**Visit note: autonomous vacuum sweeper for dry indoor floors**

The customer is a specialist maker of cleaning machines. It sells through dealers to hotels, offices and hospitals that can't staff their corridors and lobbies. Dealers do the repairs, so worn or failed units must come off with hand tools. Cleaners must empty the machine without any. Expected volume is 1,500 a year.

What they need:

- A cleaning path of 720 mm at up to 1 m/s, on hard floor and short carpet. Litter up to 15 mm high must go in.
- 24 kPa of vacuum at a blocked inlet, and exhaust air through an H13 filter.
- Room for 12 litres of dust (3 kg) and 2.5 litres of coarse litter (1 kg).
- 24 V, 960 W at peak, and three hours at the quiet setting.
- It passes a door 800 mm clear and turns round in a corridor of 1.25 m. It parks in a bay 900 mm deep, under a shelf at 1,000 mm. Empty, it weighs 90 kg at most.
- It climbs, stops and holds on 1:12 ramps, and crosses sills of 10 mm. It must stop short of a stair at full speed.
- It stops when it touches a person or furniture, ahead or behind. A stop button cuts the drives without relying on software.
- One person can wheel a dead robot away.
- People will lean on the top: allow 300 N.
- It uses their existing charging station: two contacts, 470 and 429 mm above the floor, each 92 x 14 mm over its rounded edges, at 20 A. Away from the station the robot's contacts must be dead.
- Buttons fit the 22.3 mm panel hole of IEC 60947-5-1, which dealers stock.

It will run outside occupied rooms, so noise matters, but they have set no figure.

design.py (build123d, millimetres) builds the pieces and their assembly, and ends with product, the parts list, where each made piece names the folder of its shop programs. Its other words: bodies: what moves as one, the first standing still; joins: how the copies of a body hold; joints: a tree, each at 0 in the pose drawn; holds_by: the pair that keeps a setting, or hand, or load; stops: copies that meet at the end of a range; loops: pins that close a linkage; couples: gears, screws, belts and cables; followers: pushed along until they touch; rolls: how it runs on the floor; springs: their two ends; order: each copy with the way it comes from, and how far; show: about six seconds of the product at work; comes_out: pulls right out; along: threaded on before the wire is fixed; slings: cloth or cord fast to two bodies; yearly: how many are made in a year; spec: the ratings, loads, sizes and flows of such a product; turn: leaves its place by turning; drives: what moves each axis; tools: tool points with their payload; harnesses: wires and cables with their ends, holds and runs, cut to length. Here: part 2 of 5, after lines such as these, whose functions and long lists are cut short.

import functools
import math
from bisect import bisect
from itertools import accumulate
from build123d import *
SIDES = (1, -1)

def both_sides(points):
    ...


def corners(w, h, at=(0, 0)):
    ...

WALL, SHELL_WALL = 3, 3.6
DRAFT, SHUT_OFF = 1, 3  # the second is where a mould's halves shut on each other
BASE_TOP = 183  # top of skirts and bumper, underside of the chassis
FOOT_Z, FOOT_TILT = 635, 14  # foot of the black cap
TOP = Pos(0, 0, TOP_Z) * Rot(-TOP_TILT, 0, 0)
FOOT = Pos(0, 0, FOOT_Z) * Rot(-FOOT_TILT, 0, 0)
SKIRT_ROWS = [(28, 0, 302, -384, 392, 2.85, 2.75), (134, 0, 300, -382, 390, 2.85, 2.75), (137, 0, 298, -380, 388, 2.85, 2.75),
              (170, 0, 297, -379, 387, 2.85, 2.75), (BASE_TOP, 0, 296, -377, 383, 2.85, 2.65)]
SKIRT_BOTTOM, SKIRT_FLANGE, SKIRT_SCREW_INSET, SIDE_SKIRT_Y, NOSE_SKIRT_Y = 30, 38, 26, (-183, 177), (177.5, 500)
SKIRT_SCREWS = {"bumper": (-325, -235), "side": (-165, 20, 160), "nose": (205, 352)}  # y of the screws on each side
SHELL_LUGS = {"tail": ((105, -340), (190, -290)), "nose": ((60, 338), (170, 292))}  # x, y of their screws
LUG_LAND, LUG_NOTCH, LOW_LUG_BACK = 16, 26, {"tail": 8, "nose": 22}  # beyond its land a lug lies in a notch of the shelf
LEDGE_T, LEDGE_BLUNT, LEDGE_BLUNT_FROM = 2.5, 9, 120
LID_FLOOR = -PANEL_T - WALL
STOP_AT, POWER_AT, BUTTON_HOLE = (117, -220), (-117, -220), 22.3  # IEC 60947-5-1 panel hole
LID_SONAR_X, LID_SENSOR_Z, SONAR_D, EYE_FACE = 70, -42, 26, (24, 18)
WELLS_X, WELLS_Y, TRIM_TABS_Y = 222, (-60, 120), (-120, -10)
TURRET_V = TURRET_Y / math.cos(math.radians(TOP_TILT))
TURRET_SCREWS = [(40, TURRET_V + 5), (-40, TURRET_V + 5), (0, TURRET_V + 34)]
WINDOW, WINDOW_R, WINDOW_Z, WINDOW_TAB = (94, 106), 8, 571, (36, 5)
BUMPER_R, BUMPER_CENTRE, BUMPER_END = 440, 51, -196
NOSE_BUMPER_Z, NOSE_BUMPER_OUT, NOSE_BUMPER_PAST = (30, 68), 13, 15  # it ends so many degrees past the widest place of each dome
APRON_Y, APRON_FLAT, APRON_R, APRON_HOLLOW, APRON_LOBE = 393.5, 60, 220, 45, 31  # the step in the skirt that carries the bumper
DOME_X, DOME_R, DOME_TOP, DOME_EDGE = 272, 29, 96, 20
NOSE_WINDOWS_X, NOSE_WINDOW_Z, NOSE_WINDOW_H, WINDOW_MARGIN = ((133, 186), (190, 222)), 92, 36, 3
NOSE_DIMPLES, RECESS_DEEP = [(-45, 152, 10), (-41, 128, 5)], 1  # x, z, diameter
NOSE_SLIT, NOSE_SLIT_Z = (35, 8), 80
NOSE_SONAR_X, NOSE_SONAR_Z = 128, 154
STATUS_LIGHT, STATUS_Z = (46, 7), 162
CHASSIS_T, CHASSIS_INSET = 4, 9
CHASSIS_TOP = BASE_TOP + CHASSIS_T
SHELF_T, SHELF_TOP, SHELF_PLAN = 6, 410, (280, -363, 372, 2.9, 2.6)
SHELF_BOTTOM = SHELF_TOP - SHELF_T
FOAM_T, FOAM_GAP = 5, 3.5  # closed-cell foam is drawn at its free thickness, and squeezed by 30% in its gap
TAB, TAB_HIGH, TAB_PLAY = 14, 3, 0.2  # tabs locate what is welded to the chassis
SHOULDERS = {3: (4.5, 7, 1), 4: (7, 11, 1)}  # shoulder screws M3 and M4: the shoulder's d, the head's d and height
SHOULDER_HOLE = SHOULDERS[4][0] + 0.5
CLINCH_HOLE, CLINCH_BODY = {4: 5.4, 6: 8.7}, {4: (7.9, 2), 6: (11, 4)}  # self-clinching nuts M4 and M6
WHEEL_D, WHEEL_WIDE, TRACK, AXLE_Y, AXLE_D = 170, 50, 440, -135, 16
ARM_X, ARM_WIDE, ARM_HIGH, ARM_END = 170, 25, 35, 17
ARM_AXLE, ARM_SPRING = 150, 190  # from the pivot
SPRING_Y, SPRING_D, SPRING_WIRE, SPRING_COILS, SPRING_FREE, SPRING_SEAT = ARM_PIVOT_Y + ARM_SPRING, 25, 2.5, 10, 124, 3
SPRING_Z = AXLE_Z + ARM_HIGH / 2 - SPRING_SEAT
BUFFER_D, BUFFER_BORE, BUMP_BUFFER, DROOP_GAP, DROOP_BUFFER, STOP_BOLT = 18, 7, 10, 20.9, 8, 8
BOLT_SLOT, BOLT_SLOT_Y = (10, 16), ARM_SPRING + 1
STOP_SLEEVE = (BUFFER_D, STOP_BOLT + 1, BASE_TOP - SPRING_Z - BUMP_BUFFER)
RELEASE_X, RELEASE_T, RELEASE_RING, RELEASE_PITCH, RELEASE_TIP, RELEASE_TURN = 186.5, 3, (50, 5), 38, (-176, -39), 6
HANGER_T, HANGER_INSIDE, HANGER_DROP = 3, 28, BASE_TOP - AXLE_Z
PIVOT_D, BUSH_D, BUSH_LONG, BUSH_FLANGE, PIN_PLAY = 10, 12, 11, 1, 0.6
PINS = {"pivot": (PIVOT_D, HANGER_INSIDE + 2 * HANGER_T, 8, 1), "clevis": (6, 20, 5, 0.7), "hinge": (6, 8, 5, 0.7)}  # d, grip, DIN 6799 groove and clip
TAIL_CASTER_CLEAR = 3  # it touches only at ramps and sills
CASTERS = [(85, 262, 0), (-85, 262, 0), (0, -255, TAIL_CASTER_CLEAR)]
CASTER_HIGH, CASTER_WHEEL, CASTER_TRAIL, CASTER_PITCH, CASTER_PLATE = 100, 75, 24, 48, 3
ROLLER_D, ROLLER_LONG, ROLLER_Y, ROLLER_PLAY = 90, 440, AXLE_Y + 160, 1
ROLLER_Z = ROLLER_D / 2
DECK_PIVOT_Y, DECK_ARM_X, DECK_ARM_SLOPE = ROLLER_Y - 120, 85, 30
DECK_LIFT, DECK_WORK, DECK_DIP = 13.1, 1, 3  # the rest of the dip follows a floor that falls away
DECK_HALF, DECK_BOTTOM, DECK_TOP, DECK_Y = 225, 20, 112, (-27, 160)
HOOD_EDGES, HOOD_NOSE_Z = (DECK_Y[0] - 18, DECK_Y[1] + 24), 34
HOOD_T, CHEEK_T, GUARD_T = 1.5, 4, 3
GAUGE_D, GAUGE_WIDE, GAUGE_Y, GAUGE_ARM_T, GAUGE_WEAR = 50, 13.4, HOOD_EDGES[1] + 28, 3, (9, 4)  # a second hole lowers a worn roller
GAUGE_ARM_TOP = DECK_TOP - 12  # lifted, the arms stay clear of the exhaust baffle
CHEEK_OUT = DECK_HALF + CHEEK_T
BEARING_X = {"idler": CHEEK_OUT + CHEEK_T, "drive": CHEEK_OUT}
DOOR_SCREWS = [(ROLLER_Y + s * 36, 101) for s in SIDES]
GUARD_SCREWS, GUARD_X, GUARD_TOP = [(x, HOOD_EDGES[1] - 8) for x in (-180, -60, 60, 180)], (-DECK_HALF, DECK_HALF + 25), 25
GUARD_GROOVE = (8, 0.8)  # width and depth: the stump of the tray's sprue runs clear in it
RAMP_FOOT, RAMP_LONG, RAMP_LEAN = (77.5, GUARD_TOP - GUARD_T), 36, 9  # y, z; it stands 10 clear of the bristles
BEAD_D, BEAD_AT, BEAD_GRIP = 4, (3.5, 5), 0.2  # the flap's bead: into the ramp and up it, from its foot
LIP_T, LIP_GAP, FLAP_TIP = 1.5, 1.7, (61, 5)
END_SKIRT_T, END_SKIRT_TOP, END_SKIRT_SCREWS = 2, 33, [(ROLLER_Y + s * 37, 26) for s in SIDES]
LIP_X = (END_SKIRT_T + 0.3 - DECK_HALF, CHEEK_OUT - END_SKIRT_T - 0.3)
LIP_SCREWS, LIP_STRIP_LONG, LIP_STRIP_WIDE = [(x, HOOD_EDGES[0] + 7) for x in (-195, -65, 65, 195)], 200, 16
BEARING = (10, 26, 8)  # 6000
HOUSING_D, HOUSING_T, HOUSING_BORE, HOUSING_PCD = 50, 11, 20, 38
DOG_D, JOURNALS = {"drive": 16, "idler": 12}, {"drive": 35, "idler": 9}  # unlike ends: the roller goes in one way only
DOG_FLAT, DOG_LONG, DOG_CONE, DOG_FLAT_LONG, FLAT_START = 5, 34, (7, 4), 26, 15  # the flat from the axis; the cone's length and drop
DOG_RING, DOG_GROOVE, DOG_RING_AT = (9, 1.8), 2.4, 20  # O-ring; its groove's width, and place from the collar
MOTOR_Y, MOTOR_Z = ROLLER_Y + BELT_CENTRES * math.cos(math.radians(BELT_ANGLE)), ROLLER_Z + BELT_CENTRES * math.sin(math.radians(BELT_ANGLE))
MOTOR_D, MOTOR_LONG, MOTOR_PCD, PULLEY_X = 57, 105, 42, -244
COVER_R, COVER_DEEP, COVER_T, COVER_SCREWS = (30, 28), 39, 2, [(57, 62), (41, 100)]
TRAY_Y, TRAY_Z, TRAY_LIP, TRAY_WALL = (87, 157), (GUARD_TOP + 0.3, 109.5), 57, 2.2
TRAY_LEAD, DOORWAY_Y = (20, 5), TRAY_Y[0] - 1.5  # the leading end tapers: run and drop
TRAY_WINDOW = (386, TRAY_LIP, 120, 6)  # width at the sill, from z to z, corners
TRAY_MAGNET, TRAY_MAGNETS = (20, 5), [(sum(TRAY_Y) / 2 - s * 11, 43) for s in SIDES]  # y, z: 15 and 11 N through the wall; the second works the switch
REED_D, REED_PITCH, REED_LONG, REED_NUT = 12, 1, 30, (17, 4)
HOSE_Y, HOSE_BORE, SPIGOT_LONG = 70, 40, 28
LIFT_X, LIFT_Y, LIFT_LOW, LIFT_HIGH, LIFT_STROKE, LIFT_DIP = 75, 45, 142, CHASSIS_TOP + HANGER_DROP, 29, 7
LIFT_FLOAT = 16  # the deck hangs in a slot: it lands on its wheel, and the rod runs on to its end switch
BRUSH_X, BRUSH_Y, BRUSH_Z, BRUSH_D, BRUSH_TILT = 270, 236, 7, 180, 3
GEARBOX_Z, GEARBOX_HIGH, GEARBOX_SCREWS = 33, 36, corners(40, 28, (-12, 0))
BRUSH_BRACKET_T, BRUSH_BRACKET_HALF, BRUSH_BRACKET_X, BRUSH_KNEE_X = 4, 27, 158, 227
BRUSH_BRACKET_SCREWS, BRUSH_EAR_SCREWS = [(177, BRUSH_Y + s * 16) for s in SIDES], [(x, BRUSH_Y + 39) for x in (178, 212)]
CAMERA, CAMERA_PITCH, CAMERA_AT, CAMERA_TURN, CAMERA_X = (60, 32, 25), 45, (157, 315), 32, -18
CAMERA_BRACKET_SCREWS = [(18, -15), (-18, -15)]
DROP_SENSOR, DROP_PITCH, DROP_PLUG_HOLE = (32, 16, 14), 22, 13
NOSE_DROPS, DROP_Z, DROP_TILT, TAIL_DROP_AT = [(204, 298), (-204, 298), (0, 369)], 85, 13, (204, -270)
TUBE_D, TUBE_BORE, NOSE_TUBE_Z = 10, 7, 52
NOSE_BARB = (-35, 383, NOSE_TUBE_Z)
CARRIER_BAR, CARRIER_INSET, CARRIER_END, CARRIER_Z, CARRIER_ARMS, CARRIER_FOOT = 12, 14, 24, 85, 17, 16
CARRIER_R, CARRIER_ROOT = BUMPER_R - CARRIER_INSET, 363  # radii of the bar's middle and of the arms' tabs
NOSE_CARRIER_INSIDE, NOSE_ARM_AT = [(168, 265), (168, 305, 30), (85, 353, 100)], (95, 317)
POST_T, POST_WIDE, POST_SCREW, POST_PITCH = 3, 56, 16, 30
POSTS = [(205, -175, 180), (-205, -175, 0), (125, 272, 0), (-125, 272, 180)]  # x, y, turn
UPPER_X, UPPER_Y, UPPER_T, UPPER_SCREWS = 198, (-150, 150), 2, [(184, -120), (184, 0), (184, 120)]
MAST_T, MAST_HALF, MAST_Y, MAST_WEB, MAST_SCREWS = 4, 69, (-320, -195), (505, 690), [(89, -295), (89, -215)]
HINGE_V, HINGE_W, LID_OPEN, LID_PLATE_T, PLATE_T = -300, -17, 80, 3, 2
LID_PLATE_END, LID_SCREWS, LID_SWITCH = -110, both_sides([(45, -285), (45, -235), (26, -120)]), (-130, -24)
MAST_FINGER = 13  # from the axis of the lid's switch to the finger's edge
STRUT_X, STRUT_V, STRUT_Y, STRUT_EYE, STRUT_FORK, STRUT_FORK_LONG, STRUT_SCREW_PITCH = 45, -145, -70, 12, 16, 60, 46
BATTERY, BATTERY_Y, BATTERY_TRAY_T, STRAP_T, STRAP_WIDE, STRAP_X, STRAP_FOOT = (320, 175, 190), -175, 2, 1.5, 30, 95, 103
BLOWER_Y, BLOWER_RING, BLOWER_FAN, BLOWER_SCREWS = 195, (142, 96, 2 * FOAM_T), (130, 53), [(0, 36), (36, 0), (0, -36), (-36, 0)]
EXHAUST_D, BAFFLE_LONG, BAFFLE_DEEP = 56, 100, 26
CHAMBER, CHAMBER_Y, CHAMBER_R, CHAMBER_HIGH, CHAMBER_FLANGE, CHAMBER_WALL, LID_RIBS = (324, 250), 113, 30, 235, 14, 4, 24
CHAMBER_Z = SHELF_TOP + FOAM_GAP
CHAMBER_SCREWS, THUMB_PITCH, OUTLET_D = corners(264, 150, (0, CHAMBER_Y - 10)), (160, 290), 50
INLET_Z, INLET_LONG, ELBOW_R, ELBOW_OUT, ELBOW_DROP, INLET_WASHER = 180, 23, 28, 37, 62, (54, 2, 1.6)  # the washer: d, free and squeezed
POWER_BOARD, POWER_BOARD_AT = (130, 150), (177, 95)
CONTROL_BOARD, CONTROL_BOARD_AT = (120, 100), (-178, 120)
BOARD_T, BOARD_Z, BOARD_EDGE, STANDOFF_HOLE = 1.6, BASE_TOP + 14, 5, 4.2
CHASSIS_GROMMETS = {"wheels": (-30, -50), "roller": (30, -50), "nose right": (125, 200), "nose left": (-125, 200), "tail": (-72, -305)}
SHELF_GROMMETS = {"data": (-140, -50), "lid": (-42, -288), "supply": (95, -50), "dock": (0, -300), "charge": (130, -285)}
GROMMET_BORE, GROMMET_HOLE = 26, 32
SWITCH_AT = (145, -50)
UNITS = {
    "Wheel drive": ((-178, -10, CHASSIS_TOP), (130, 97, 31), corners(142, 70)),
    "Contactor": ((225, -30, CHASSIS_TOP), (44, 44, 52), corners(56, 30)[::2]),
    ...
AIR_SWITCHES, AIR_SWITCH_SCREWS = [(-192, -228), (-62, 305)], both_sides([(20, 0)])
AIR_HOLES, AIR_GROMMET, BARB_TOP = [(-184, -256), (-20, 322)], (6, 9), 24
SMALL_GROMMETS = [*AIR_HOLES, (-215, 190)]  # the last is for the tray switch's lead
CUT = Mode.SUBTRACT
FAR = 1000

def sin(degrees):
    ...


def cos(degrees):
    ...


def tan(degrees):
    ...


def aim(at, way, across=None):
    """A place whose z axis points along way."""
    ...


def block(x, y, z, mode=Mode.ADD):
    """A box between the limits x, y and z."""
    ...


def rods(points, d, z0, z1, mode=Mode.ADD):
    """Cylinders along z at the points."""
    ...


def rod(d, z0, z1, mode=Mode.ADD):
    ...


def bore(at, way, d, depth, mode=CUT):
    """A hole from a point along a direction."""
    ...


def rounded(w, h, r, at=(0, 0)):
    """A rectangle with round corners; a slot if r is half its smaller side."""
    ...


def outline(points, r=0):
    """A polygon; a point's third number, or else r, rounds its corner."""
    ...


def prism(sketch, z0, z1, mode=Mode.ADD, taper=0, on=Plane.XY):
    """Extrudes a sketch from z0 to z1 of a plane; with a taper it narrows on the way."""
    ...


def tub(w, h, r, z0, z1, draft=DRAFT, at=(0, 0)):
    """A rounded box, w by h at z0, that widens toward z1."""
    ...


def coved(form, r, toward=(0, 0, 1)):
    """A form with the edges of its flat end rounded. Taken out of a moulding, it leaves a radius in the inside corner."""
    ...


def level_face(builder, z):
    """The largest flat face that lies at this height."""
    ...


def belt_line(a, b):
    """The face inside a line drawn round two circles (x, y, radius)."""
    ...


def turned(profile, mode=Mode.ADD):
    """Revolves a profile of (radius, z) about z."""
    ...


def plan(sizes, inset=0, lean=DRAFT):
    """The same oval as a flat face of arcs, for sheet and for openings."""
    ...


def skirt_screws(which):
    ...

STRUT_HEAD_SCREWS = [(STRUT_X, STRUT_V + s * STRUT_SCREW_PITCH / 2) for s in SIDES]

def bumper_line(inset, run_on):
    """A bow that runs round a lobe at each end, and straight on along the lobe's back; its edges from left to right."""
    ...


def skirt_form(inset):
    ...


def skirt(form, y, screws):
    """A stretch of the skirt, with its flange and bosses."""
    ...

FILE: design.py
def apron_line(inset, past=90):
    """Across the nose, round each corner, through a hollow, and round a lobe to so many degrees past its widest place; from right to left."""
    corner, lobe = Vector(APRON_FLAT, APRON_Y - APRON_R), Vector(DOME_X, BRUSH_Y)
    a, b, c = APRON_R + APRON_HOLLOW, APRON_LOBE + APRON_HOLLOW, (lobe - corner).length
    out = (lobe - corner).normalized().rotate(Axis.Z, math.degrees(math.acos((a * a + c * c - b * b) / (2 * a * c))))
    right = [lobe + way * (APRON_LOBE - inset) for way in (Vector(cos(past), -sin(past)), (corner + out * a - lobe) / b)]
    right += [corner + way * (APRON_R - inset) for way in (out, Vector(0, 1))]
    points, radii = right + [Vector(-p.X, p.Y) for p in right[::-1]], [APRON_LOBE, -APRON_HOLLOW, APRON_R]
    with BuildLine():
        return [(RadiusArc(p, q, inset - r) if r else Line(p, q)).edge() for p, q, r in zip(points, points[1:], radii + [0] + radii[::-1])]


def apron_plan(inset):
    edges = apron_line(inset)
    return Face(Wire([*edges, Edge.make_line(edges[-1] @ 1, edges[0] @ 0)]))


def apron_lean(z):
    """How far the draft has drawn the apron in at this height."""
    return (z - SKIRT_ROWS[0][0]) * tan(DRAFT)


@functools.cache
def nose_skirt_form(inset):
    """The skirt with its apron, and a dome over each side brush's gearbox."""
    foot, r, top = SKIRT_ROWS[0][0], DOME_R - inset, DOME_TOP - inset
    with BuildPart() as dome:
        turned([(0, NOSE_TUBE_Z), (r, NOSE_TUBE_Z), (r - 1, top, DOME_EDGE - inset), (0, top)])
    with BuildPart() as form:
        prism(apron_plan(inset), foot, NOSE_BUMPER_Z[1] - inset)
        draft(form.faces().filter_by(Plane.XY, reverse=True), Plane.XY.offset(foot), DRAFT)
        if inset == WALL:
            fillet(form.faces().sort_by(Axis.Z)[-1].edges(), WALL / 2)
        with Locations([Pos(s * DOME_X, BRUSH_Y) * Rot(0, 0, 90 + 90 * s) for s in SIDES]):
            add(dome.part)
        add(skirt_form(inset))
    return form.part


def make_nose_skirt():
    (inner, _), (_, outer) = NOSE_WINDOWS_X
    with BuildPart() as recesses:
        for s in SIDES:  # each pair of windows lies in a shallow frame
            frame = rounded(outer - inner + 2 * WINDOW_MARGIN, NOSE_WINDOW_H + 2 * WINDOW_MARGIN, 7, (s * (inner + outer) / 2, NOSE_WINDOW_Z))
            prism(frame, -FAR, -300, on=Plane.XZ)
        for x, z, d in NOSE_DIMPLES:
            bore((x, 300, z), (0, 1, 0), d, FAR, Mode.ADD)
        add(skirt_form(RECESS_DEEP), mode=CUT)
    with BuildPart() as piece:
        skirt(nose_skirt_form, NOSE_SKIRT_Y, skirt_screws("nose"))
        add(recesses.part, mode=CUT)
        # the flange gives way to the camera brackets
        prism(outline([(186, 200), (186, 300, 5), (133, 334, 5), (-133, 334, 5), (-186, 300, 5), (-186, 200)]), 0, FAR, CUT)
        through = dict(z0=-FAR, z1=-300, mode=CUT, on=Plane.XZ)
        for s in SIDES:
            for a, b in NOSE_WINDOWS_X:  # for a camera and a drop sensor
                prism(rounded(b - a, NOSE_WINDOW_H, 5, (s * (a + b) / 2, NOSE_WINDOW_Z)), **through)
            bore((s * NOSE_SONAR_X, 352, NOSE_SONAR_Z), (0, 1, 0), SONAR_D, 50)
        prism(rounded(*NOSE_SLIT, FAR, (0, NOSE_SLIT_Z)), **through)  # for the middle drop sensor
        prism(rounded(*STATUS_LIGHT, FAR, (0, STATUS_Z)), **through)
        bore(NOSE_BARB, (0, 1, 0), 6, 20)
    return piece.part


def nose_bumper_form(inset):
    """Its section's x points out of the apron, and y up."""
    low, high, out = NOSE_BUMPER_Z[0] + inset, NOSE_BUMPER_Z[1] - inset, NOSE_BUMPER_OUT - inset
    section = outline([(-apron_lean(low), low), (out, low + 0.5, 6 - inset), (out, high - 0.5, 9 - inset), (-apron_lean(high), high)])
    line = apron_line(0, NOSE_BUMPER_PAST)
    with BuildPart() as form:
        sweep(aim(line[0] @ 0, -(line[0] % 0), (line[0] % 0).rotate(Axis.Z, -90)) * section, Wire(line))
    return form.part


def make_nose_bumper():
    """A rubber channel on the skirt's apron, across the nose and round both domes; the whole air tube lies in it."""
    with BuildPart() as bumper:
        add(nose_bumper_form(0))
        add(nose_bumper_form(LEDGE_T), mode=CUT)
    return bumper.part


# ---------------------------------------------------------------- sheet metal frame
# Bends have an inside radius of one thickness. Holes of 4 and 8 are tapped; sheet that is too thin for its thread has a nut.


def lip(a, b, out, up, t, high=0):
    """Bends a plate up along its edge from a to b, which lie on the face inside the bend; high counts from that face."""
    a, b, out, up = (Vector(v) for v in (a, b, out, up))
    with BuildSketch() as section:
        with Locations([(0, t)]):
            Circle(2 * t)
            Circle(t, mode=CUT)
            Rectangle(2 * t, 2 * t, align=(Align.MIN, Align.MAX), mode=Mode.INTERSECT)
        if high:
            add(outline([(t, t), (2 * t, t), (2 * t, high), (t, high)]))
    extrude(Plane(origin=a, x_dir=out, z_dir=out.cross(up)) * section.sketch, amount=(b - a).length, dir=(b - a).normalized())


def folded(points, t):
    """The section of a strip that is bent along a line through its middle."""
    points = [Vector(p) for p in points]
    ways = [(b - a).normalized() for a, b in zip(points, points[1:])]
    faces = {1: [], -1: []}
    for p, before, after in zip(points, ways[:1] + ways, ways + ways[-1:]):
        turn = before.cross(after).Z
        mitre = (before + after).rotate(Axis.Z, 90) / (1 + before.dot(after)) * t / 2
        for s in SIDES:
            faces[s].append((*tuple(p + mitre * s)[:2], 0 if abs(turn) < 1e-6 else t if turn * s > 0 else 2 * t))
    return outline(faces[-1] + faces[1][::-1])


def across(points, d, mode=CUT, x=(-FAR, FAR)):
    """Cylinders along x through points (y, z)."""
    for y, z in points:
        bore((x[0], y, z), (1, 0, 0), d, x[1] - x[0], mode)


def ring_of(count, pcd, at=(0, 0), start=0):
    return [(at[0] + pcd / 2 * cos(start + 360 * k / count), at[1] + pcd / 2 * sin(start + 360 * k / count)) for k in range(count)]


def seen(places, points):
    """x and y, in the product, of points on pieces at these places."""
    return [tuple((place * Pos(*p)).position)[:2] for place in places for p in points]


def pierced(face, holes):
    """A face with round holes, given as (points, diameter)."""
    with BuildSketch() as sketch:
        add(face)
        for points, d in holes:
            with Locations(list(points)):
                Circle(d / 2, mode=CUT)
    return sketch.sketch


POST_PLACES = [Pos(x, y, CHASSIS_TOP) * Rot(0, 0, turn) for x, y, turn in POSTS]
POST_FEET, POST_HEADS = ([(way * POST_SCREW, s * POST_PITCH / 2) for s in SIDES] for way in (-1, 1))
CAMERA_PLACES = [Pos(s * CAMERA_AT[0], CAMERA_AT[1]) * Rot(0, 0, -s * CAMERA_TURN) for s in SIDES]
STRAP_SCREWS = corners(2 * STRAP_X, 2 * STRAP_FOOT, (0, BATTERY_Y))
STRUT_FOOT_SCREWS = [(STRUT_X, STRUT_Y + s * STRUT_SCREW_PITCH / 2) for s in SIDES]


def board_holes(size, at=(0, 0)):
    return corners(size[0] - 2 * BOARD_EDGE, size[1] - 2 * BOARD_EDGE, at) + [at]


STANDOFFS = board_holes(POWER_BOARD, POWER_BOARD_AT) + board_holes(CONTROL_BOARD, CONTROL_BOARD_AT)


def unit_screws(level):
    screws = [p for at, _, holes in UNITS.values() if at[2] == level for p in seen([Pos(at)], holes)]
    return screws + (seen([Pos(*at) for at in AIR_SWITCHES], AIR_SWITCH_SCREWS) if level == CHASSIS_TOP else [])


HANGER_TAB_Y, PEDESTAL_HALF = -8, 47


def make_chassis():
    holes = [([p for which in SKIRT_SCREWS for p in skirt_screws(which)] + seen(CAMERA_PLACES, CAMERA_BRACKET_SCREWS), 4.5),
             (both_sides(BRUSH_BRACKET_SCREWS), 6.6), (STANDOFFS, STANDOFF_HOLE), (CHASSIS_GROMMETS.values(), GROMMET_HOLE),
             ([(0, BLOWER_Y)], EXHAUST_D), ([(0, HOSE_Y - 8)], 84), (SMALL_GROMMETS, AIR_GROMMET[1]),
             (unit_screws(CHASSIS_TOP) + seen([Pos(0, BLOWER_Y)], BLOWER_SCREWS) + STRAP_SCREWS, 4), (seen(POST_PLACES, POST_FEET), CLINCH_HOLE[6]),
             (both_sides([(ARM_X, SPRING_Y)]), STOP_BOLT), (both_sides([TAIL_DROP_AT]), DROP_PLUG_HOLE), (seen(TAIL_DROPS, DROP_SCREWS), 3.4)]
    tabs = [(place * Pos(s * (HANGER_INSIDE + HANGER_T) / 2, HANGER_TAB_Y), HANGER_T) for place in HANGERS for s in SIDES]
    tabs += [(Pos(x + s * PEDESTAL_HALF, y), CHASSIS_T) for x, y, _ in CASTERS for s in SIDES]
    tabs += [(place * Pos(-CARRIER_FOOT, -CARRIER_ROOT), CHASSIS_T) for place in CARRIER_ARM_PLACES]
    tabs += [(Pos(*at), CHASSIS_T) for at in both_sides([NOSE_ARM_AT])]
    with BuildPart() as chassis:
        prism(pierced(plan(SKIRT_ROWS[-1], CHASSIS_INSET), holes), BASE_TOP, CHASSIS_TOP)
        prism(rounded(22, 38, 4, (LIFT_X, LIFT_Y - 8)), 0, FAR, CUT)
        for place, t in tabs:
            with Locations(place):
                Box(t + TAB_PLAY, TAB + TAB_PLAY, FAR, mode=CUT)
    return chassis.part


def make_hanger():
    """One channel carries each wheel arm, each deck arm and the actuator. Its origin is on the pin."""
    half, t, web, end = HANGER_INSIDE / 2, HANGER_T, -21, -14
    with BuildPart() as hanger:
        block((t - half, half - t), (web - t, web), (end, HANGER_DROP))
        for s in SIDES:
            lip((s * (half - t), web, end), (s * (half - t), web, HANGER_DROP), (s, 0, 0), (0, 1, 0), t, 34)
            block((s * half, s * (half + t)), (HANGER_TAB_Y - TAB / 2, HANGER_TAB_Y + TAB / 2), (HANGER_DROP, HANGER_DROP + TAB_HIGH))
        across([(0, 0)], PIVOT_D)
    return hanger.part


def pedestal(high):
    half, mid = PEDESTAL_HALF, CHASSIS_T / 2
    with BuildPart() as piece:
        prism(folded([(-half, high), (-half, mid), (half, mid), (half, high)], CHASSIS_T), -35, 35, on=Plane.XZ)
        for s in SIDES:
            block((s * half - mid, s * half + mid), (-TAB / 2, TAB / 2), (high, high + TAB_HIGH))
        rods(corners(CASTER_PITCH, CASTER_PITCH), CLINCH_HOLE[6], -1, 10, CUT)
    return piece.part


def make_caster_pedestal():
    return pedestal(BASE_TOP - CASTER_HIGH)


def make_tail_pedestal():
    return pedestal(BASE_TOP - CASTER_HIGH - TAIL_CASTER_CLEAR)


def make_exhaust_baffle():
    """Turns the exhaust sideways, so that it doesn't blow the litter away ahead of the roller."""
    half, low = (EXHAUST_D + PLATE_T + 1) / 2, PLATE_T / 2 - BAFFLE_DEEP
    with BuildPart() as baffle:
        prism(folded([(-half, 0), (-half, low), (half, low), (half, 0)], PLATE_T), -BAFFLE_LONG / 2, BAFFLE_LONG / 2, on=Plane.YZ)
    return baffle.part


CARRIER_ARM_PLACES = [Pos(0, BUMPER_CENTRE, CARRIER_Z + CARRIER_BAR / 2) * Rot(0, 0, s * CARRIER_ARMS) for s in SIDES]
CARRIER_SCREWS = seen(CARRIER_ARM_PLACES, [(0, -CARRIER_R)])


def make_bumper_carrier():
    """A square bar that backs the sensing tube along the bow and round both lobes."""
    line = bumper_line(CARRIER_INSET, CARRIER_END)
    with BuildPart() as carrier:
        sweep(aim(line[0] @ 0, line[0] % 0, (0, 0, 1)) * outline(corners(CARRIER_BAR, CARRIER_BAR)), Wire(line))
        rods(CARRIER_SCREWS, 6.2, -CARRIER_BAR, CARRIER_BAR, CUT)
    return carrier.part


def make_carrier_arm():
    """A gusset with a foot, under which the carrier is screwed."""
    t, tip, root, top = CHASSIS_T, -CARRIER_R - 9, -CARRIER_ROOT, BASE_TOP - CARRIER_Z - CARRIER_BAR / 2
    inner, heel = t / 2 - CARRIER_FOOT, tip + 50
    with BuildPart() as arm:
        prism(outline([(tip, 2 * t), (heel, 2 * t), (heel, 22, 10), (root + 19, top), (root - 19, top), (tip + 28, 36, 10), (tip, 22, 5)]), inner - t, inner,
              on=Plane.YZ)
        block((inner - t, inner), (root - TAB / 2, root + TAB / 2), (top, top + TAB_HIGH))
        lip((inner, tip, 2 * t), (inner, heel, 2 * t), (0, 0, -1), (1, 0, 0), t, CARRIER_FOOT + 10)
        rods([(0, -CARRIER_R)], CLINCH_HOLE[6], -1, t + 1, CUT)
    return arm.part


BRUSH_LEAN = Pos(0, 0, BRUSH_Z) * Rot(0, BRUSH_TILT, 0)  # the outer bristles touch the floor


def brush_leg(x):
    """The height of the middle of a brush bracket's leaning leg."""
    return BRUSH_Z + (GEARBOX_Z - BRUSH_BRACKET_T / 2) / cos(BRUSH_TILT) - (x - BRUSH_X) * tan(BRUSH_TILT)


NOSE_CARRIER_Z = brush_leg(BRUSH_KNEE_X) + BRUSH_BRACKET_T / 2
NOSE_CARRIER_TOP = NOSE_CARRIER_Z + CHASSIS_T


def make_nose_carrier():
    """A flat crescent behind the nose's bumper. It takes a knock on its edge, into the two nose arms and the two brush brackets."""
    right = [(FAR, 0), (FAR, NOSE_CARRIER_INSIDE[0][1]), *NOSE_CARRIER_INSIDE]
    with BuildPart() as carrier:
        prism(apron_plan(WALL + 0.8), 0, CHASSIS_T)
        prism(outline(right + [(-x, *rest) for x, *rest in right[::-1]]), 0, CHASSIS_T, CUT)
        block((12 - DOME_X, DOME_X - 12), (0, FAR), (0, CHASSIS_T), Mode.INTERSECT)
        rods(both_sides(BRUSH_EAR_SCREWS), CLINCH_HOLE[6], 0, CHASSIS_T, CUT)
    return carrier.part


def make_nose_arm():
    """Its origin is under its tab, on the carrier."""
    mid, top = CHASSIS_T / 2, BASE_TOP - NOSE_CARRIER_TOP
    gusset = [(33, 0), (62, 0), (62, 25, 10), (15, top - 25, 10), (15, top), (-35, top), (-35, top - 20, 10), (-10, 60, 10)]
    with BuildPart() as arm:
        prism(outline(gusset), -mid, mid, on=Plane.YZ)
        block((-mid, mid), (-TAB / 2, TAB / 2), (top, top + TAB_HIGH))
    return arm.part


def make_battery_tray():
    half, t = BATTERY[0] / 2 + 0.5, BATTERY_TRAY_T
    with BuildPart() as tray:
        block((-half, half), (-55, 55), (0, t))
        for s in SIDES:
            lip((s * half, -55, t), (s * half, 55, t), (s, 0, 0), (0, 0, 1), t, 22)
    return tray.part


def strap_line():
    mid, half = STRAP_T / 2, (BATTERY[1] + STRAP_T + 2) / 2
    side = [(half, BATTERY[2] + BATTERY_TRAY_T + FOAM_GAP + mid), (half, mid), (STRAP_FOOT + 9, mid)]
    return [(-y, z) for y, z in side[::-1]] + side


def make_battery_strap():
    with BuildPart() as strap:
        prism(folded(strap_line(), STRAP_T), -STRAP_WIDE / 2, STRAP_WIDE / 2, on=Plane.YZ)
        rods([(0, s * STRAP_FOOT) for s in SIDES], 4.5, -1, 5, CUT)
    return strap.part


def make_battery_pad():
    with BuildPart() as pad:
        prism(rounded(STRAP_WIDE - 2, BATTERY[1] - 15, 4), 0, FOAM_T)
    return pad.part


def make_post():
    t, high, half = POST_T, SHELF_BOTTOM - CHASSIS_TOP, POST_WIDE / 2
    with BuildPart() as post:
        block((-t / 2, t / 2), (-half, half), (2 * t, high - 2 * t))
        lip((-t / 2, -half, 2 * t), (-t / 2, half, 2 * t), (0, 0, -1), (-1, 0, 0), t, 26)
        lip((t / 2, -half, high - 2 * t), (t / 2, half, high - 2 * t), (0, 0, 1), (1, 0, 0), t, 29)
        for s in SIDES:
            lip((t / 2, s * half, 10), (t / 2, s * half, high - 10), (0, s, 0), (1, 0, 0), t, 16)
        rods(POST_FEET, 6.6, -1, 5, CUT)
        rods(POST_HEADS, CLINCH_HOLE[6], high - 5, high + 1, CUT)
    return post.part


def make_shelf():
    tapped = unit_screws(SHELF_TOP) + CHAMBER_SCREWS + STRUT_FOOT_SCREWS + both_sides([*SHELL_LUGS["tail"], *SHELL_LUGS["nose"], *UPPER_SCREWS])
    holes = [(seen(POST_PLACES, POST_HEADS), 6.6), (SHELF_GROMMETS.values(), GROMMET_HOLE), ([(0, HOSE_KNEE.Y)], HOSE_BORE + 18),
             ([(0, BLOWER_Y)], OUTLET_D), ([SWITCH_AT], BUTTON_HOLE), (tapped + both_sides(MAST_SCREWS), 4)]
    with BuildPart() as shelf:
        prism(pierced(plan(SHELF_PLAN), holes), SHELF_BOTTOM, SHELF_TOP)
        for x, y in both_sides([*SHELL_LUGS["tail"], *SHELL_LUGS["nose"]]):
            prism(rounded(LUG_NOTCH, 100, 2, (x, y + math.copysign(50 + LUG_LAND / 2, y))), 0, FAR, CUT)
    return shelf.part


def make_right_wall():
    t, low = UPPER_T, SHELF_TOP + 2 * UPPER_T
    a, b = ((FOOT * Pos(UPPER_X + t, v, -LEDGE_T - 2 * t)).position for v in UPPER_Y)
    with BuildPart() as wall:
        prism(outline([(a.Y, low), (b.Y + 10, low), (b.Y + 10, b.Z - 30), (b.Y, b.Z), (a.Y, a.Z)]), UPPER_X, UPPER_X + t, on=Plane.YZ)
        prism(outline([(-110, low + 45), (100, low + 45), (100, b.Z - 45), (-110, a.Z - 60)], 20), 0, FAR, CUT, on=Plane.YZ)
        lip(a, b, (0, sin(FOOT_TILT), cos(FOOT_TILT)), (1, 0, 0), t, 33)
        lip((UPPER_X, a.Y, low), (UPPER_X, b.Y + 10, low), (0, 0, -1), (-1, 0, 0), t, 23)
        rods(UPPER_SCREWS, 4.5, SHELF_TOP - 1, low, CUT)
        for v in WELLS_Y + TRIM_TABS_Y:
            with Locations(FOOT * Pos(WELLS_X, v)):
                Cylinder(CLINCH_HOLE[4] / 2, 20, mode=CUT)
    return wall.part


def make_left_wall():
    with BuildPart() as wall:
        add(make_right_wall())
        mirror(about=Plane.YZ, mode=Mode.REPLACE)
    return wall.part


HINGE = (TOP * Pos(0, HINGE_V, HINGE_W)).position
PIN_HOLE = 6.2


def make_mast():
    """Carries the docking camera, and the lid on two goosenecks. A finger on the left one holds the lid's switch far from the hinge."""
    t, (tail, nose), low = MAST_T, MAST_Y, SHELF_TOP + 2 * MAST_T
    top, tip, under = 6.5, LID_SWITCH[0] - HINGE_V + MAST_FINGER, LID_SWITCH[1] - HINGE_W - MAST_FINGER
    heads = {1: [(103, top, 12)], -1: [(107, under, 8), (tip, under, 12), (tip, top, 12)]}
    with BuildPart() as mast:
        block((t - MAST_HALF, MAST_HALF - t), (tail, tail + t), MAST_WEB)
        for s in SIDES:
            neck = [(*tuple((TOP * Pos(0, HINGE_V + v, HINGE_W + w)).position)[1:], r) for v, w, r in (*heads[s], (-6.5, top, 6), (-6.5, -6, 6), (82, -21, 12))]
            cheek = outline([(tail + 2 * t, low), (nose, low), *neck, (nose - 40, MAST_WEB[1], 20), (tail + 2 * t, MAST_WEB[1])])
            lip(*[(s * (MAST_HALF - t), tail + t, z) for z in MAST_WEB], (s, 0, 0), (0, 1, 0), t)
            prism(cheek, s * MAST_HALF, s * (MAST_HALF + t), on=Plane.YZ)
            lip(*[(s * (MAST_HALF + t), y, low) for y in (tail + 2 * t, nose)], (0, 0, -1), (s, 0, 0), t, 27)
        across([(HINGE.Y, HINGE.Z)], PIN_HOLE)
        across([spot(TOP, (0, *LID_SWITCH))[1:]], REED_D, x=(-FAR, 0))
        rods(both_sides(MAST_SCREWS), 4.5, SHELF_TOP - 1, low, CUT)
        for s in SIDES:
            bore((s * CAMERA_PITCH / 2, tail, WINDOW_Z), (0, 1, 0), 3.4, t)
    return mast.part


def make_lid_plate():
    """Carries the hinge and the strut, and is pinned to both in the open; the lid is then screwed down on it."""
    t, half, tail, nose = LID_PLATE_T, MAST_HALF - 1 - 2 * LID_PLATE_T, HINGE_V - 7, LID_PLATE_END
    under = LID_FLOOR - t
    ear = outline([(tail, under - t), (tail, HINGE_W - 7, 6), (nose, HINGE_W - 4, 4), (nose, under - t)])
    with BuildPart() as plate:
        block((-half, half), (tail, nose), (under, LID_FLOOR))
        for s in SIDES:
            lip((s * half, tail, under), (s * half, nose, under), (s, 0, 0), (0, 0, -1), t)
            prism(ear, s * (half + t), s * (half + 2 * t), on=Plane.YZ)
        across([(HINGE_V, HINGE_W)], PIN_HOLE)
        rods(TURRET_SCREWS, 10, -20, 0, CUT)
        rods(LID_SCREWS + STRUT_HEAD_SCREWS, 4, -20, 0, CUT)
        rods([(0, TURRET_V)], 40, -20, 0, CUT)
    return plate.part


def fork_line():
    half, mid, top = (STRUT_FORK + PLATE_T) / 2, PLATE_T / 2, STRUT_EYE + 8
    return [(-half, top), (-half, mid), (half, mid), (half, top)]


def make_strut_bracket():
    """A fork, with a screw on either side of the pin."""
    with BuildPart() as bracket:
        prism(folded(fork_line(), PLATE_T), -STRUT_FORK_LONG / 2, STRUT_FORK_LONG / 2, on=Plane.XZ)
        rods([(0, s * STRUT_SCREW_PITCH / 2) for s in SIDES], 4.5, -1, 5, CUT)
        across([(0, STRUT_EYE)], PIN_HOLE)
    return bracket.part


DROP_SCREWS = both_sides([(DROP_PITCH / 2, 0)])
DROP_SEAT = Pos(0, 0, DROP_Z) * Rot(-DROP_TILT, 0, 0) * aim((0, 0, 0), (0, 1, 0), (-1, 0, 0))


def make_drop_bracket():
    """An angle on the nose carrier, which aims a drop sensor at the floor ahead."""
    mid, half, foot = PLATE_T / 2, DROP_SENSOR[0] / 2, NOSE_CARRIER_TOP + PLATE_T / 2
    top = (DROP_SEAT * Pos(0, 11, -mid)).position
    heel = top.Y - (top.Z - foot) * tan(DROP_TILT)
    with BuildPart() as bracket:
        prism(folded([(top.Y, top.Z), (heel, foot), (heel + 18, foot)], PLATE_T), -half, half, on=Plane.YZ)
        with Locations(DROP_SEAT):
            rods(DROP_SCREWS, 3.4, -5, 0, CUT)
            rod(DROP_PLUG_HOLE, -5, 0, CUT)
    return bracket.part


def camera_bracket(side):
    """An angle with a leg for the camera."""
    top, leg, low = BASE_TOP - 2 * PLATE_T, (CAMERA_X - 29, CAMERA_X + 29), NOSE_WINDOW_Z - 12
    plate = [(-30, top), (-30, 135), (leg[0], 119), (leg[0], low), (leg[1], low), (leg[1], 106), (30, 125), (30, top)]
    with BuildPart() as bracket:
        prism(outline([(side * x, z) for x, z in plate][::side]), 0, PLATE_T, on=Plane.XZ)
        lip((-30, -PLATE_T, top), (30, -PLATE_T, top), (0, 0, 1), (0, -1, 0), PLATE_T, 21)
        rods(CAMERA_BRACKET_SCREWS, CLINCH_HOLE[4], top, FAR, CUT)
        for s in SIDES:
            bore((side * CAMERA_X + s * CAMERA_PITCH / 2, 0, NOSE_WINDOW_Z), (0, -1, 0), 3.4, 5)
        prism(rounded(32, 42, 8, (0, 151)), 0, 5, CUT, on=Plane.XZ)  # the leads pass here
    return bracket.part


def make_camera_bracket():
    return camera_bracket(1)


def make_left_camera_bracket():
    return camera_bracket(-1)


def make_brush_bracket():
    """A C under the chassis. Its round end backs the skirt's lobe, and its ear is screwed to the nose carrier, so that neither twists."""
    t, half, back, top = BRUSH_BRACKET_T, BRUSH_BRACKET_HALF, BRUSH_BRACKET_X, BASE_TOP - BRUSH_BRACKET_T / 2
    line = [(x, brush_leg(x)) for x in (BRUSH_X, BRUSH_KNEE_X)] + [(back, brush_leg(BRUSH_KNEE_X)), (back, top), (back + 29, top)]
    (a, y), (b, _) = BRUSH_EAR_SCREWS
    seat = Pos(BRUSH_X, BRUSH_Y) * BRUSH_LEAN
    with BuildPart() as bracket:
        prism(folded(line, t), -BRUSH_Y - half, half - BRUSH_Y, on=Plane.XZ)
        prism(outline([(a - 9, BRUSH_Y), (b + 9, BRUSH_Y), (b + 9, y + 10, 6), (a - 9, y + 10, 6)]), NOSE_CARRIER_Z - t, NOSE_CARRIER_Z)
        with Locations(seat):
            rod(2 * half, GEARBOX_Z - t, GEARBOX_Z)
            rods(GEARBOX_SCREWS, 3.4, 0, 50, CUT)
            rod(14, 0, 50, CUT)
        rods(BRUSH_EAR_SCREWS, 6.6, 0, 50, CUT)
        rods(BRUSH_BRACKET_SCREWS, CLINCH_HOLE[6], BASE_TOP - 5, FAR, CUT)
    return bracket.part


def make_left_brush_bracket():
    with BuildPart() as bracket:
        add(make_brush_bracket())
        mirror(about=Plane.YZ, mode=Mode.REPLACE)
    return bracket.part

# ---------------------------------------------------------------- running gear


def make_wheel_arm():
    """Its origin is on the pivot."""
    top = ARM_HIGH / 2
    with BuildPart() as arm:
        block((-ARM_WIDE / 2, ARM_WIDE / 2), (-ARM_END, ARM_SPRING + ARM_END), (-top, top))
        across([(0, 0)], BUSH_D)
        across([(ARM_AXLE, 0)], AXLE_D)
        chamfer(arm.edges().filter_by(GeomType.CIRCLE), 0.5)
        block((-FAR, FAR), (ARM_SPRING - ARM_END, FAR), (top - SPRING_SEAT, FAR), CUT)
        prism(rounded(*BOLT_SLOT, FAR, (0, BOLT_SLOT_Y)), -top, top, CUT)
        rods([(0, ARM_AXLE)], 8, 0, top, CUT)  # M8 set screw on the shaft's flat
    return arm.part


def make_release_lever():
    """Pushed down from under the tail bumper, it frees its wheel's brake, and the robot can be wheeled away. Its origin is on the axle."""
    knee, half = [size / 4 for size in RELEASE_TIP], RELEASE_T / 2
    with BuildPart() as lever:
        for end in ((0, 0, RELEASE_RING[0] / 2 + 1), (*RELEASE_TIP, 10)):
            prism(belt_line((*knee, 10), end), -half, half, on=Plane.YZ)
        across([(0, 0)], 26)
        across([(0, s * RELEASE_PITCH / 2) for s in SIDES], 4.5)
    return lever.part


def pin_profile(which):
    """Radius and z along a headed pin, from its tip; the head bears on z = 0."""
    d, grip, groove, clip = PINS[which]
    r, start = d / 2 - 0.025, grip + PIN_PLAY
    end = start + clip + 0.1
    return [(r - 0.5, end + 2), (r, end + 1.5), (r, end), (groove / 2, end), (groove / 2, start), (r, start), (r, 0), (r + 2.5, 0), (r + 2.5, -2.5)]


def pin(which):
    profile = pin_profile(which)
    with BuildPart() as piece:
        turned([(0, profile[0][1]), *profile, (0, profile[-1][1])])
    return piece.part


def make_pivot_pin():
    return pin("pivot")


def make_clevis_pin():
    return pin("clevis")


def make_hinge_pin():
    return pin("hinge")


def tube(outside, inside, length):
    with BuildPart() as piece:
        rod(outside, 0, length)
        rod(inside, 0, length, CUT)
    return piece.part


def make_wheel_spring():
    return tube(SPRING_D, SPRING_D - 2 * SPRING_WIRE, BASE_TOP - SPRING_Z)


def make_stop_sleeve():
    return tube(*STOP_SLEEVE)


def make_bump_buffer():
    return tube(BUFFER_D, BUFFER_BORE, BUMP_BUFFER)


def make_droop_buffer():
    return tube(BUFFER_D, BUFFER_BORE, DROOP_BUFFER)


# ---------------------------------------------------------------- cleaning deck


def make_deck_hood():
    mid = HOOD_T / 2
    rear, front, low, nose, top = DECK_Y[0] + mid, DECK_Y[1] - mid, DECK_BOTTOM + mid, HOOD_NOSE_Z + mid, DECK_TOP - mid
    line = [(HOOD_EDGES[0], low), (rear, low), (rear, 68), (ROLLER_Y + 2, top), (front, top), (front, nose), (HOOD_EDGES[1], nose)]
    with BuildPart() as hood:
        prism(folded(line, HOOD_T), -DECK_HALF, DECK_HALF, on=Plane.YZ)
        rods([(0, HOSE_Y)], HOSE_BORE - 3, top - 5, FAR, CUT)
        rods(GUARD_SCREWS + LIP_SCREWS, CLINCH_HOLE[4], 0, nose + 2, CUT)
    return hood.part


def on_ramp(into, up):
    """y and z of a place at the guard's pick-up ramp."""
    return tuple(Vector(RAMP_FOOT) + Vector(into, up).rotate(Axis.Z, -RAMP_LEAN))[:2]


def work_drop(y):
    """How much lower this place of the deck lies at work."""
    return (y - DECK_PIVOT_Y) * sin(DECK_WORK)


BEARING_SCREWS = ring_of(3, HOUSING_PCD, (ROLLER_Y, ROLLER_Z), 90)
MOTOR_SCREWS = ring_of(4, MOTOR_PCD, (MOTOR_Y, MOTOR_Z), 45)


CHEEK_REAR, CHEEK_FRONT, CHEEK_TOP = DECK_Y[0] - 5, DECK_Y[1] + 7, DECK_TOP + 9


def bearing_holes():
    across([(ROLLER_Y, ROLLER_Z)], 22)
    across(BEARING_SCREWS + END_SKIRT_SCREWS, 4)


def side_plate(front, top, *rear_corner):
    rear_corner = rear_corner or [(CHEEK_REAR, top, 10)]
    prism(outline([(CHEEK_REAR, DECK_BOTTOM), (front, DECK_BOTTOM), (front, top), *rear_corner], 2), 0, CHEEK_T, on=Plane.YZ)


def make_drive_cheek():
    with BuildPart() as piece:
        prism(belt_line((MOTOR_Y, MOTOR_Z, 31), (2, 95, 33)), 0, CHEEK_T, on=Plane.YZ)
        side_plate(CHEEK_FRONT, CHEEK_TOP, (ROLLER_Y - 3, CHEEK_TOP), (CHEEK_REAR, 73))
        bearing_holes()
        across([(MOTOR_Y, MOTOR_Z)], 27)
        across(MOTOR_SCREWS, 5.5)  # wide, to set the belt's tension
        across(COVER_SCREWS, 4)
        across(TRAY_MAGNETS[1:], REED_D)
    return piece.part


def make_tray_cheek():
    """Tray and roller slide out through it."""
    front, through = DECK_Y[1] - HOOD_T, dict(z0=-1, z1=10, mode=CUT, on=Plane.YZ)
    with BuildPart() as piece:
        side_plate(CHEEK_FRONT, CHEEK_TOP)
        prism(rounded(front - DOORWAY_Y, 2 * (DECK_TOP - HOOD_T), 1.5, ((front + DOORWAY_Y) / 2, 0)), **through)  # no edge stands in the tray's way
        prism(rounded(ROLLER_D + 4, 2 * ROLLER_D + 4, FAR, (ROLLER_Y, 0)), **through)
        block((-1, 10), (ROLLER_Y, TRAY_Y[1]), (0, 70), CUT)
        prism(outline([(ROLLER_Y, 0), (FAR, 0), *guard_line(0.3)[::-1]]), **through)
        across(DOOR_SCREWS, 4)
    return piece.part


def make_roller_door():
    """Comes off with the idler's bearing, after two thumb screws."""
    with BuildPart() as door:
        side_plate(DOORWAY_Y, DECK_TOP)
        prism(outline([on_ramp(*p) for p in ((-0.5, -10), (20, -10), (20, RAMP_LONG + 0.5), (-0.5, RAMP_LONG + 0.5))]), -1, 10, CUT, on=Plane.YZ)
        bearing_holes()
        across(DOOR_SCREWS, 4.5)
    return door.part


def cover_form(inset):
    """x and y are the product's y and z; the rim lies on z = 0."""
    with BuildPart() as form:
        prism(belt_line((MOTOR_Y, MOTOR_Z, COVER_R[0] - inset), (ROLLER_Y, ROLLER_Z, COVER_R[1] - inset)), 0, inset - COVER_DEEP)
        draft(form.faces().filter_by(Plane.XY, reverse=True), Plane.XY, -DRAFT)
        fillet(form.faces().sort_by(Axis.Z)[0].edges(), 4 - inset)
    return form.part


def make_belt_cover():
    with BuildPart() as cover:
        add(cover_form(0))
        for y, z in COVER_SCREWS:
            prism(belt_line((y - 10, z - 4, 8), (y, z, 7)), 0, -WALL)
        add(cover_form(COVER_T), mode=CUT)
        rods(COVER_SCREWS, SHOULDER_HOLE, -WALL, 0, CUT)
    return cover.part


DECK_ARM_LONG = (DECK_Y[0] - DECK_PIVOT_Y) / cos(DECK_ARM_SLOPE)


def make_deck_arm():
    """Square bar along y from the pivot, mitred to meet the hood."""
    half = ARM_WIDE / 2
    lean = half * tan(DECK_ARM_SLOPE)
    with BuildPart() as arm:
        prism(outline([(-half, -half), (DECK_ARM_LONG + lean, -half), (DECK_ARM_LONG - lean, half), (-half, half)]), -half, half, on=Plane.YZ)
        across([(0, 0)], BUSH_D)
    return arm.part


def make_spigot():
    return tube(HOSE_BORE, HOSE_BORE - 3, SPIGOT_LONG)


def make_lift_lug():
    eye = LIFT_LOW - DECK_TOP
    with BuildPart() as lug:
        prism(outline([(-14, 0), (14, 0), (8, eye + 9, 7), (-8, eye + 9, 7)]), -2, 2, on=Plane.YZ)
        prism(rounded(PIN_HOLE + 0.2, PINS["clevis"][0] + LIFT_FLOAT, FAR, (0, eye - LIFT_FLOAT / 2)), -3, 3, CUT, on=Plane.YZ)
    return lug.part


GAUGE_AXLE = (0, GAUGE_Y, GAUGE_D / 2 + work_drop(GAUGE_Y))


def make_gauge_arm():
    """Two of them, on the hood's front wall and flange, are the gauge wheel's fork."""
    (_, y, z), (ahead, up), wall, flange = GAUGE_AXLE, GAUGE_WEAR, DECK_Y[1], HOOD_NOSE_Z + HOOD_T
    side = [(wall, flange + 3), (wall + 3, flange), (HOOD_EDGES[1] + 3, flange), (y - 6, z - 8, 6), (y + ahead + 8, z - 8, 8), (y + ahead + 8, z + 14, 8),
            (wall + 6, GAUGE_ARM_TOP, 3), (wall, GAUGE_ARM_TOP)]
    with BuildPart() as arm:
        prism(outline(side), -GAUGE_ARM_T / 2, GAUGE_ARM_T / 2, on=Plane.YZ)
        across([(y, z), (y + ahead, z + up)], PIN_HOLE)
    return arm.part


def guard_line(up):
    """Under the tray, up a slope that rides over sills, and along the hood's front flange; so far above the guard's upper face."""
    foot = TRAY_Y[1] + 0.8 - up * tan(22.5)
    return [(RAMP_FOOT[0], GUARD_TOP + up), (foot, GUARD_TOP + up), (foot + HOOD_NOSE_Z - GUARD_TOP, HOOD_NOSE_Z + up), (HOOD_EDGES[1], HOOD_NOSE_Z + up)]


def bead(d, neck, mode):
    """The flap's bead and neck, or their groove in the ramp."""
    with Locations(Pos(on_ramp(*BEAD_AT)) * Rot(0, 0, -RAMP_LEAN)):
        Circle(d / 2, mode=mode)
        Rectangle(BEAD_AT[0] + 1, neck, align=(Align.MAX, Align.CENTER), mode=mode)


def guard_section():
    boss = TRAY_Y[0] - 1
    ramp = [(boss, GUARD_TOP), (boss, GUARD_TOP + 3), on_ramp(GUARD_T, 11), on_ramp(GUARD_T, RAMP_LONG), on_ramp(0, RAMP_LONG)]
    with BuildSketch() as section:
        add(outline(guard_line(-GUARD_T) + guard_line(0)[:0:-1] + ramp, 0.5))
        bead(BEAD_D, LIP_T + 0.3, CUT)
        add(rounded(GUARD_GROOVE[0], 2 * GUARD_GROOVE[1], 0.6, (sum(TRAY_Y) / 2, GUARD_TOP)), mode=CUT)
    return section.sketch


def make_guard():
    """The tray slides on it. The roller throws the litter up its ramp and over the tray's sill."""
    with BuildPart() as guard:
        prism(guard_section(), *GUARD_X, on=Plane.YZ)  # the tray is set down on the end that stands out
        rods(GUARD_SCREWS, 4.5, 0, FAR, CUT)
    return guard.part


def flap_section():
    with BuildSketch() as section:
        add(folded([FLAP_TIP, on_ramp(-LIP_T / 2, 0), on_ramp(-LIP_T / 2, 2 * BEAD_AT[1])], LIP_T))
        bead(BEAD_D + BEAD_GRIP, LIP_T, Mode.ADD)
    return section.sketch


def make_pickup_flap():
    """Hangs ahead of the roller, trailing: litter lifts it and passes, and is then thrown up its back. A worn one slides out sideways."""
    with BuildPart() as rubber:
        prism(flap_section(), *LIP_X, on=Plane.YZ)
    return rubber.part


def lip_section():
    rear, front, under = HOOD_EDGES[0], DECK_Y[0] + LIP_T, DECK_BOTTOM - LIP_T
    return [(front, LIP_GAP), (front, DECK_BOTTOM), (rear, DECK_BOTTOM), (rear, under), (front - LIP_T, under), (front - LIP_T, LIP_GAP)]


def make_mouth_lip():
    """Seals the mouth behind the roller."""
    with BuildPart() as rubber:
        prism(outline(lip_section()), *LIP_X, on=Plane.YZ)
        rods(LIP_SCREWS, SHOULDER_HOLE, 0, FAR, CUT)
    return rubber.part


def make_lip_strip():
    """One clamps each half of the mouth lip; they are short enough to be tumbled."""
    with BuildPart() as strip:
        prism(rounded(LIP_STRIP_LONG, LIP_STRIP_WIDE, 2, (-LIP_X[0] - LIP_STRIP_LONG / 2, HOOD_EDGES[0] + LIP_STRIP_WIDE / 2)), 0, STRAP_T)
        rods(LIP_SCREWS, SHOULDER_HOLE, 0, STRAP_T, CUT)
    return strip.part


def make_end_skirt():
    """Seals an end of the mouth, inside the drive cheek or the roller door; at work its lower edge is level with the lip's."""
    rear, step, front = DECK_Y[0] - 1, ROLLER_Y - ROLLER_D / 2 - 1.5, FLAP_TIP[0] + 5
    edge = [(y, LIP_GAP + work_drop(y) - work_drop(rear)) for y in (rear, front)]
    side = [*edge, on_ramp(-0.3, -8), (on_ramp(-0.3, 10)[0], END_SKIRT_TOP), (step, END_SKIRT_TOP), (step, DECK_BOTTOM - 0.3), (rear, DECK_BOTTOM - 0.3)]
    with BuildPart() as rubber:
        prism(pierced(outline(side, 1), [(END_SKIRT_SCREWS, SHOULDERS[4][0])]), 0, END_SKIRT_T)
    return rubber.part


TRAY_X, TRAY_DRAFT = (1.2 - DECK_HALF, CHEEK_OUT + 5), 0.6
TRAY_MAGNET_X = TRAY_X[0] + TRAY_WALL - (TRAY_MAGNETS[0][1] - TRAY_Z[0]) * tan(TRAY_DRAFT)


def tray_wedge(z, way):
    """What the taper takes from the tray's leading end: at the floor (way 1) or at the rim (way -1)."""
    run, drop = TRAY_LEAD
    points = [(TRAY_X[0] - run, z - way * drop), (TRAY_X[0] + 2 * run, z - way * drop), (TRAY_X[0] - run, z + 2 * way * drop)]
    with BuildPart() as wedge:
        prism(outline(points[::way]), -FAR, FAR, on=Plane.XZ)
    return wedge.part


def tray_form(inset):
    (left, right), (rear, front) = ((a + inset, b - inset) for a, b in (TRAY_X, TRAY_Y))
    knee, drop = TRAY_X[0] + TRAY_LEAD[0] + 3, TRAY_LEAD[1]
    with BuildPart() as form:
        prism(outline([(left, rear + drop), (knee, rear), (right, rear), (right, front), (knee, front), (left, front - drop)], 5 - inset), TRAY_Z[0] + inset,
              TRAY_Z[1] + inset)
        draft(form.faces().filter_by(Plane.XY, reverse=True), Plane.XY.offset(TRAY_Z[0]), -TRAY_DRAFT)
        fillet(form.faces().sort_by(Axis.Z)[0].edges(), 1.5 * TRAY_WALL - inset)
        add(tray_wedge(TRAY_Z[0] + inset, 1), mode=CUT)
    return form.part


def magnet_pockets():
    """Inside the leading end: each magnet pulls itself against the wall, and never touches the cheek."""
    (d, t), (_, z) = TRAY_MAGNET, TRAY_MAGNETS[0]
    with BuildPart() as pockets:
        add(tub(2 * t + 4, 2 * d + 6, 1.5, z + d / 2 + 2, TRAY_Z[0], TRAY_DRAFT, (TRAY_MAGNET_X, sum(TRAY_Y) / 2)))
        for y, _ in TRAY_MAGNETS:
            add(tub(2 * t + 0.2, d + 0.1, 0.3, z - d / 2, z + d, TRAY_DRAFT, (TRAY_MAGNET_X, y)), mode=CUT)
        add(tray_form(TRAY_WALL / 2), mode=Mode.INTERSECT)
    return pockets.part


def notch(wide, low, high, r, more=0):
    """Open toward a moulding's rim; its sides lean as the mould's shut-off does."""
    foot = wide / 2 + more
    top = foot + (high - low) * tan(SHUT_OFF)
    return outline([(-foot, low - more, r + more), (foot, low - more, r + more), (top, high), (-top, high)])


def make_tray():
    middle, pull = sum(TRAY_Y) / 2, (TRAY_Z[1] - 3.5, TRAY_Z[1])
    with BuildPart() as tray:
        add(tray_form(0))
        prism(rounded(52, 58, 8, (TRAY_X[1] + 15, middle)), *pull)
        fillet(level_face(tray, pull[0]).edges().sort_by(Axis.X)[0], TRAY_WALL / 2)  # the pull's root carries the full tray
        prism(rounded(10, 22, 4, (TRAY_X[1] + 9, DOORWAY_Y + 4)), *pull)  # bars the roller door, so that the tray's switch guards both
        prism(outline([(CHEEK_OUT, middle), (CHEEK_OUT + 40, middle), (CHEEK_OUT + 10, CHEEK_FRONT - 3, 4), (CHEEK_OUT, CHEEK_FRONT - 3)]), *pull)  # the stop
        prism(rounded(22, 44, 8, (TRAY_X[1] + 22, middle)), 0, FAR, CUT)  # finger pull
        add(tray_form(TRAY_WALL), mode=CUT)
        add(magnet_pockets())
        upright = tray.edges().filter_by(lambda edge: (edge % 0.5).Z**2 > 0.99 and edge.length > TRAY_MAGNET[0])
        roots = upright.filter_by_position(Axis.X, TRAY_MAGNET_X - 0.1, TRAY_MAGNET_X + 0.1).sort_by(Axis.Y)
        fillet([roots[0], roots[-1]], TRAY_WALL / 2)  # where the pockets meet the end wall
        add(tray_wedge(TRAY_Z[1], -1), mode=CUT)
        prism(notch(*TRAY_WINDOW), -middle, 0, CUT, on=Plane.XZ)
    return tray.part


def make_bearing_housing():
    _, seat, wide = BEARING
    with BuildPart() as housing:
        turned([(seat / 2 + 0.5, 0), (HOUSING_D / 2 - 0.5, 0), (HOUSING_D / 2, 0.5), (HOUSING_D / 2, HOUSING_T), (HOUSING_BORE / 2, HOUSING_T),
                (HOUSING_BORE / 2, wide), (seat / 2, wide), (seat / 2, 0.5)])
        rods(ring_of(3, HOUSING_PCD), 4.5, 0, HOUSING_T, CUT)
    return housing.part


def stub_collar(which):
    return (ROLLER_LONG + ROLLER_PLAY) / 2 - BEARING_X[which]


DOG_RING_Z = stub_collar("idler") - DOG_RING_AT


def stub_profile(which):
    """Radius and z along a stub shaft; z = 0 is the bearing's shoulder, and the collar closes the cheek's hole against hair."""
    r, end, collar, dog = BEARING[0] / 2, JOURNALS[which], stub_collar(which), DOG_D[which] / 2 - 0.05
    seat, slip = r + 0.005, r - 0.01  # m5 under the bearing, a slip fit beyond it
    return [(slip - 0.4, end), (slip, end - 0.4), (slip, BEARING[2] + 0.3), (seat, BEARING[2] - 0.2), (seat, 0), (7, 0), (7, -1), (10.5, -1), (10.5, collar),
            (dog, collar), (dog, collar - DOG_LONG + DOG_CONE[0]), (dog - DOG_CONE[1], collar - DOG_LONG)]


def stub(which):
    profile = stub_profile(which)
    with BuildPart() as shaft:
        turned([(0, profile[0][1]), *profile, (0, profile[-1][1])])
        if which == "drive":
            block((DOG_FLAT, 20), (-20, 20), (-FAR, profile[-1][1] + DOG_FLAT_LONG), CUT)
            block((BEARING[0] / 2 - 1, 20), (-20, 20), (FLAT_START, FAR), CUT)
        else:  # round: it enters at any angle, and an O-ring carries it along
            turned(corners(4, DOG_GROOVE, (DOG_RING[0] / 2 + 2, DOG_RING_Z)), CUT)
    return shaft.part


def make_drive_stub():
    return stub("drive")


def make_idler_stub():
    return stub("idler")


# ---------------------------------------------------------------- air path

CHAMBER_RIM = [size + 2 * CHAMBER_FLANGE for size in CHAMBER]
THUMB_SCREWS = corners(*THUMB_PITCH, (0, CHAMBER_Y))
# The inlet is high in the chamber's rear wall: z points into the bag and y down. The hose rises to its elbow.
INLET = Pos(0, CHAMBER_Y - CHAMBER[1] / 2 - INLET_Z * tan(DRAFT), CHAMBER_Z + INLET_Z) * Rot(DRAFT - 90, 0, 0)
ELBOW_FOOT = INLET * aim((0, ELBOW_DROP, -ELBOW_OUT), (0, -1, 0), (1, 0, 0))
HOSE_KNEE = (ELBOW_FOOT * Pos(0, 0, SHELF_BOTTOM - 10 - ELBOW_FOOT.position.Z)).position


def chamber_plan(more):
    return rounded(CHAMBER[0] + 2 * more, CHAMBER[1] + 2 * more, CHAMBER_R + more, (0, CHAMBER_Y))


def chamber_rim():
    with BuildSketch() as rim:
        add(chamber_plan(CHAMBER_FLANGE))
        for s in SIDES:
            add(rounded(30, THUMB_PITCH[1] + 24, 10, (s * THUMB_PITCH[0] / 2, CHAMBER_Y)))
    return rim.sketch


def chamber_form(inset):
    form = tub(CHAMBER[0] - 2 * inset, CHAMBER[1] - 2 * inset, CHAMBER_R - inset, inset, CHAMBER_HIGH + inset, at=(0, CHAMBER_Y))
    return coved(form, 1.5 * CHAMBER_WALL - inset, DOWN)
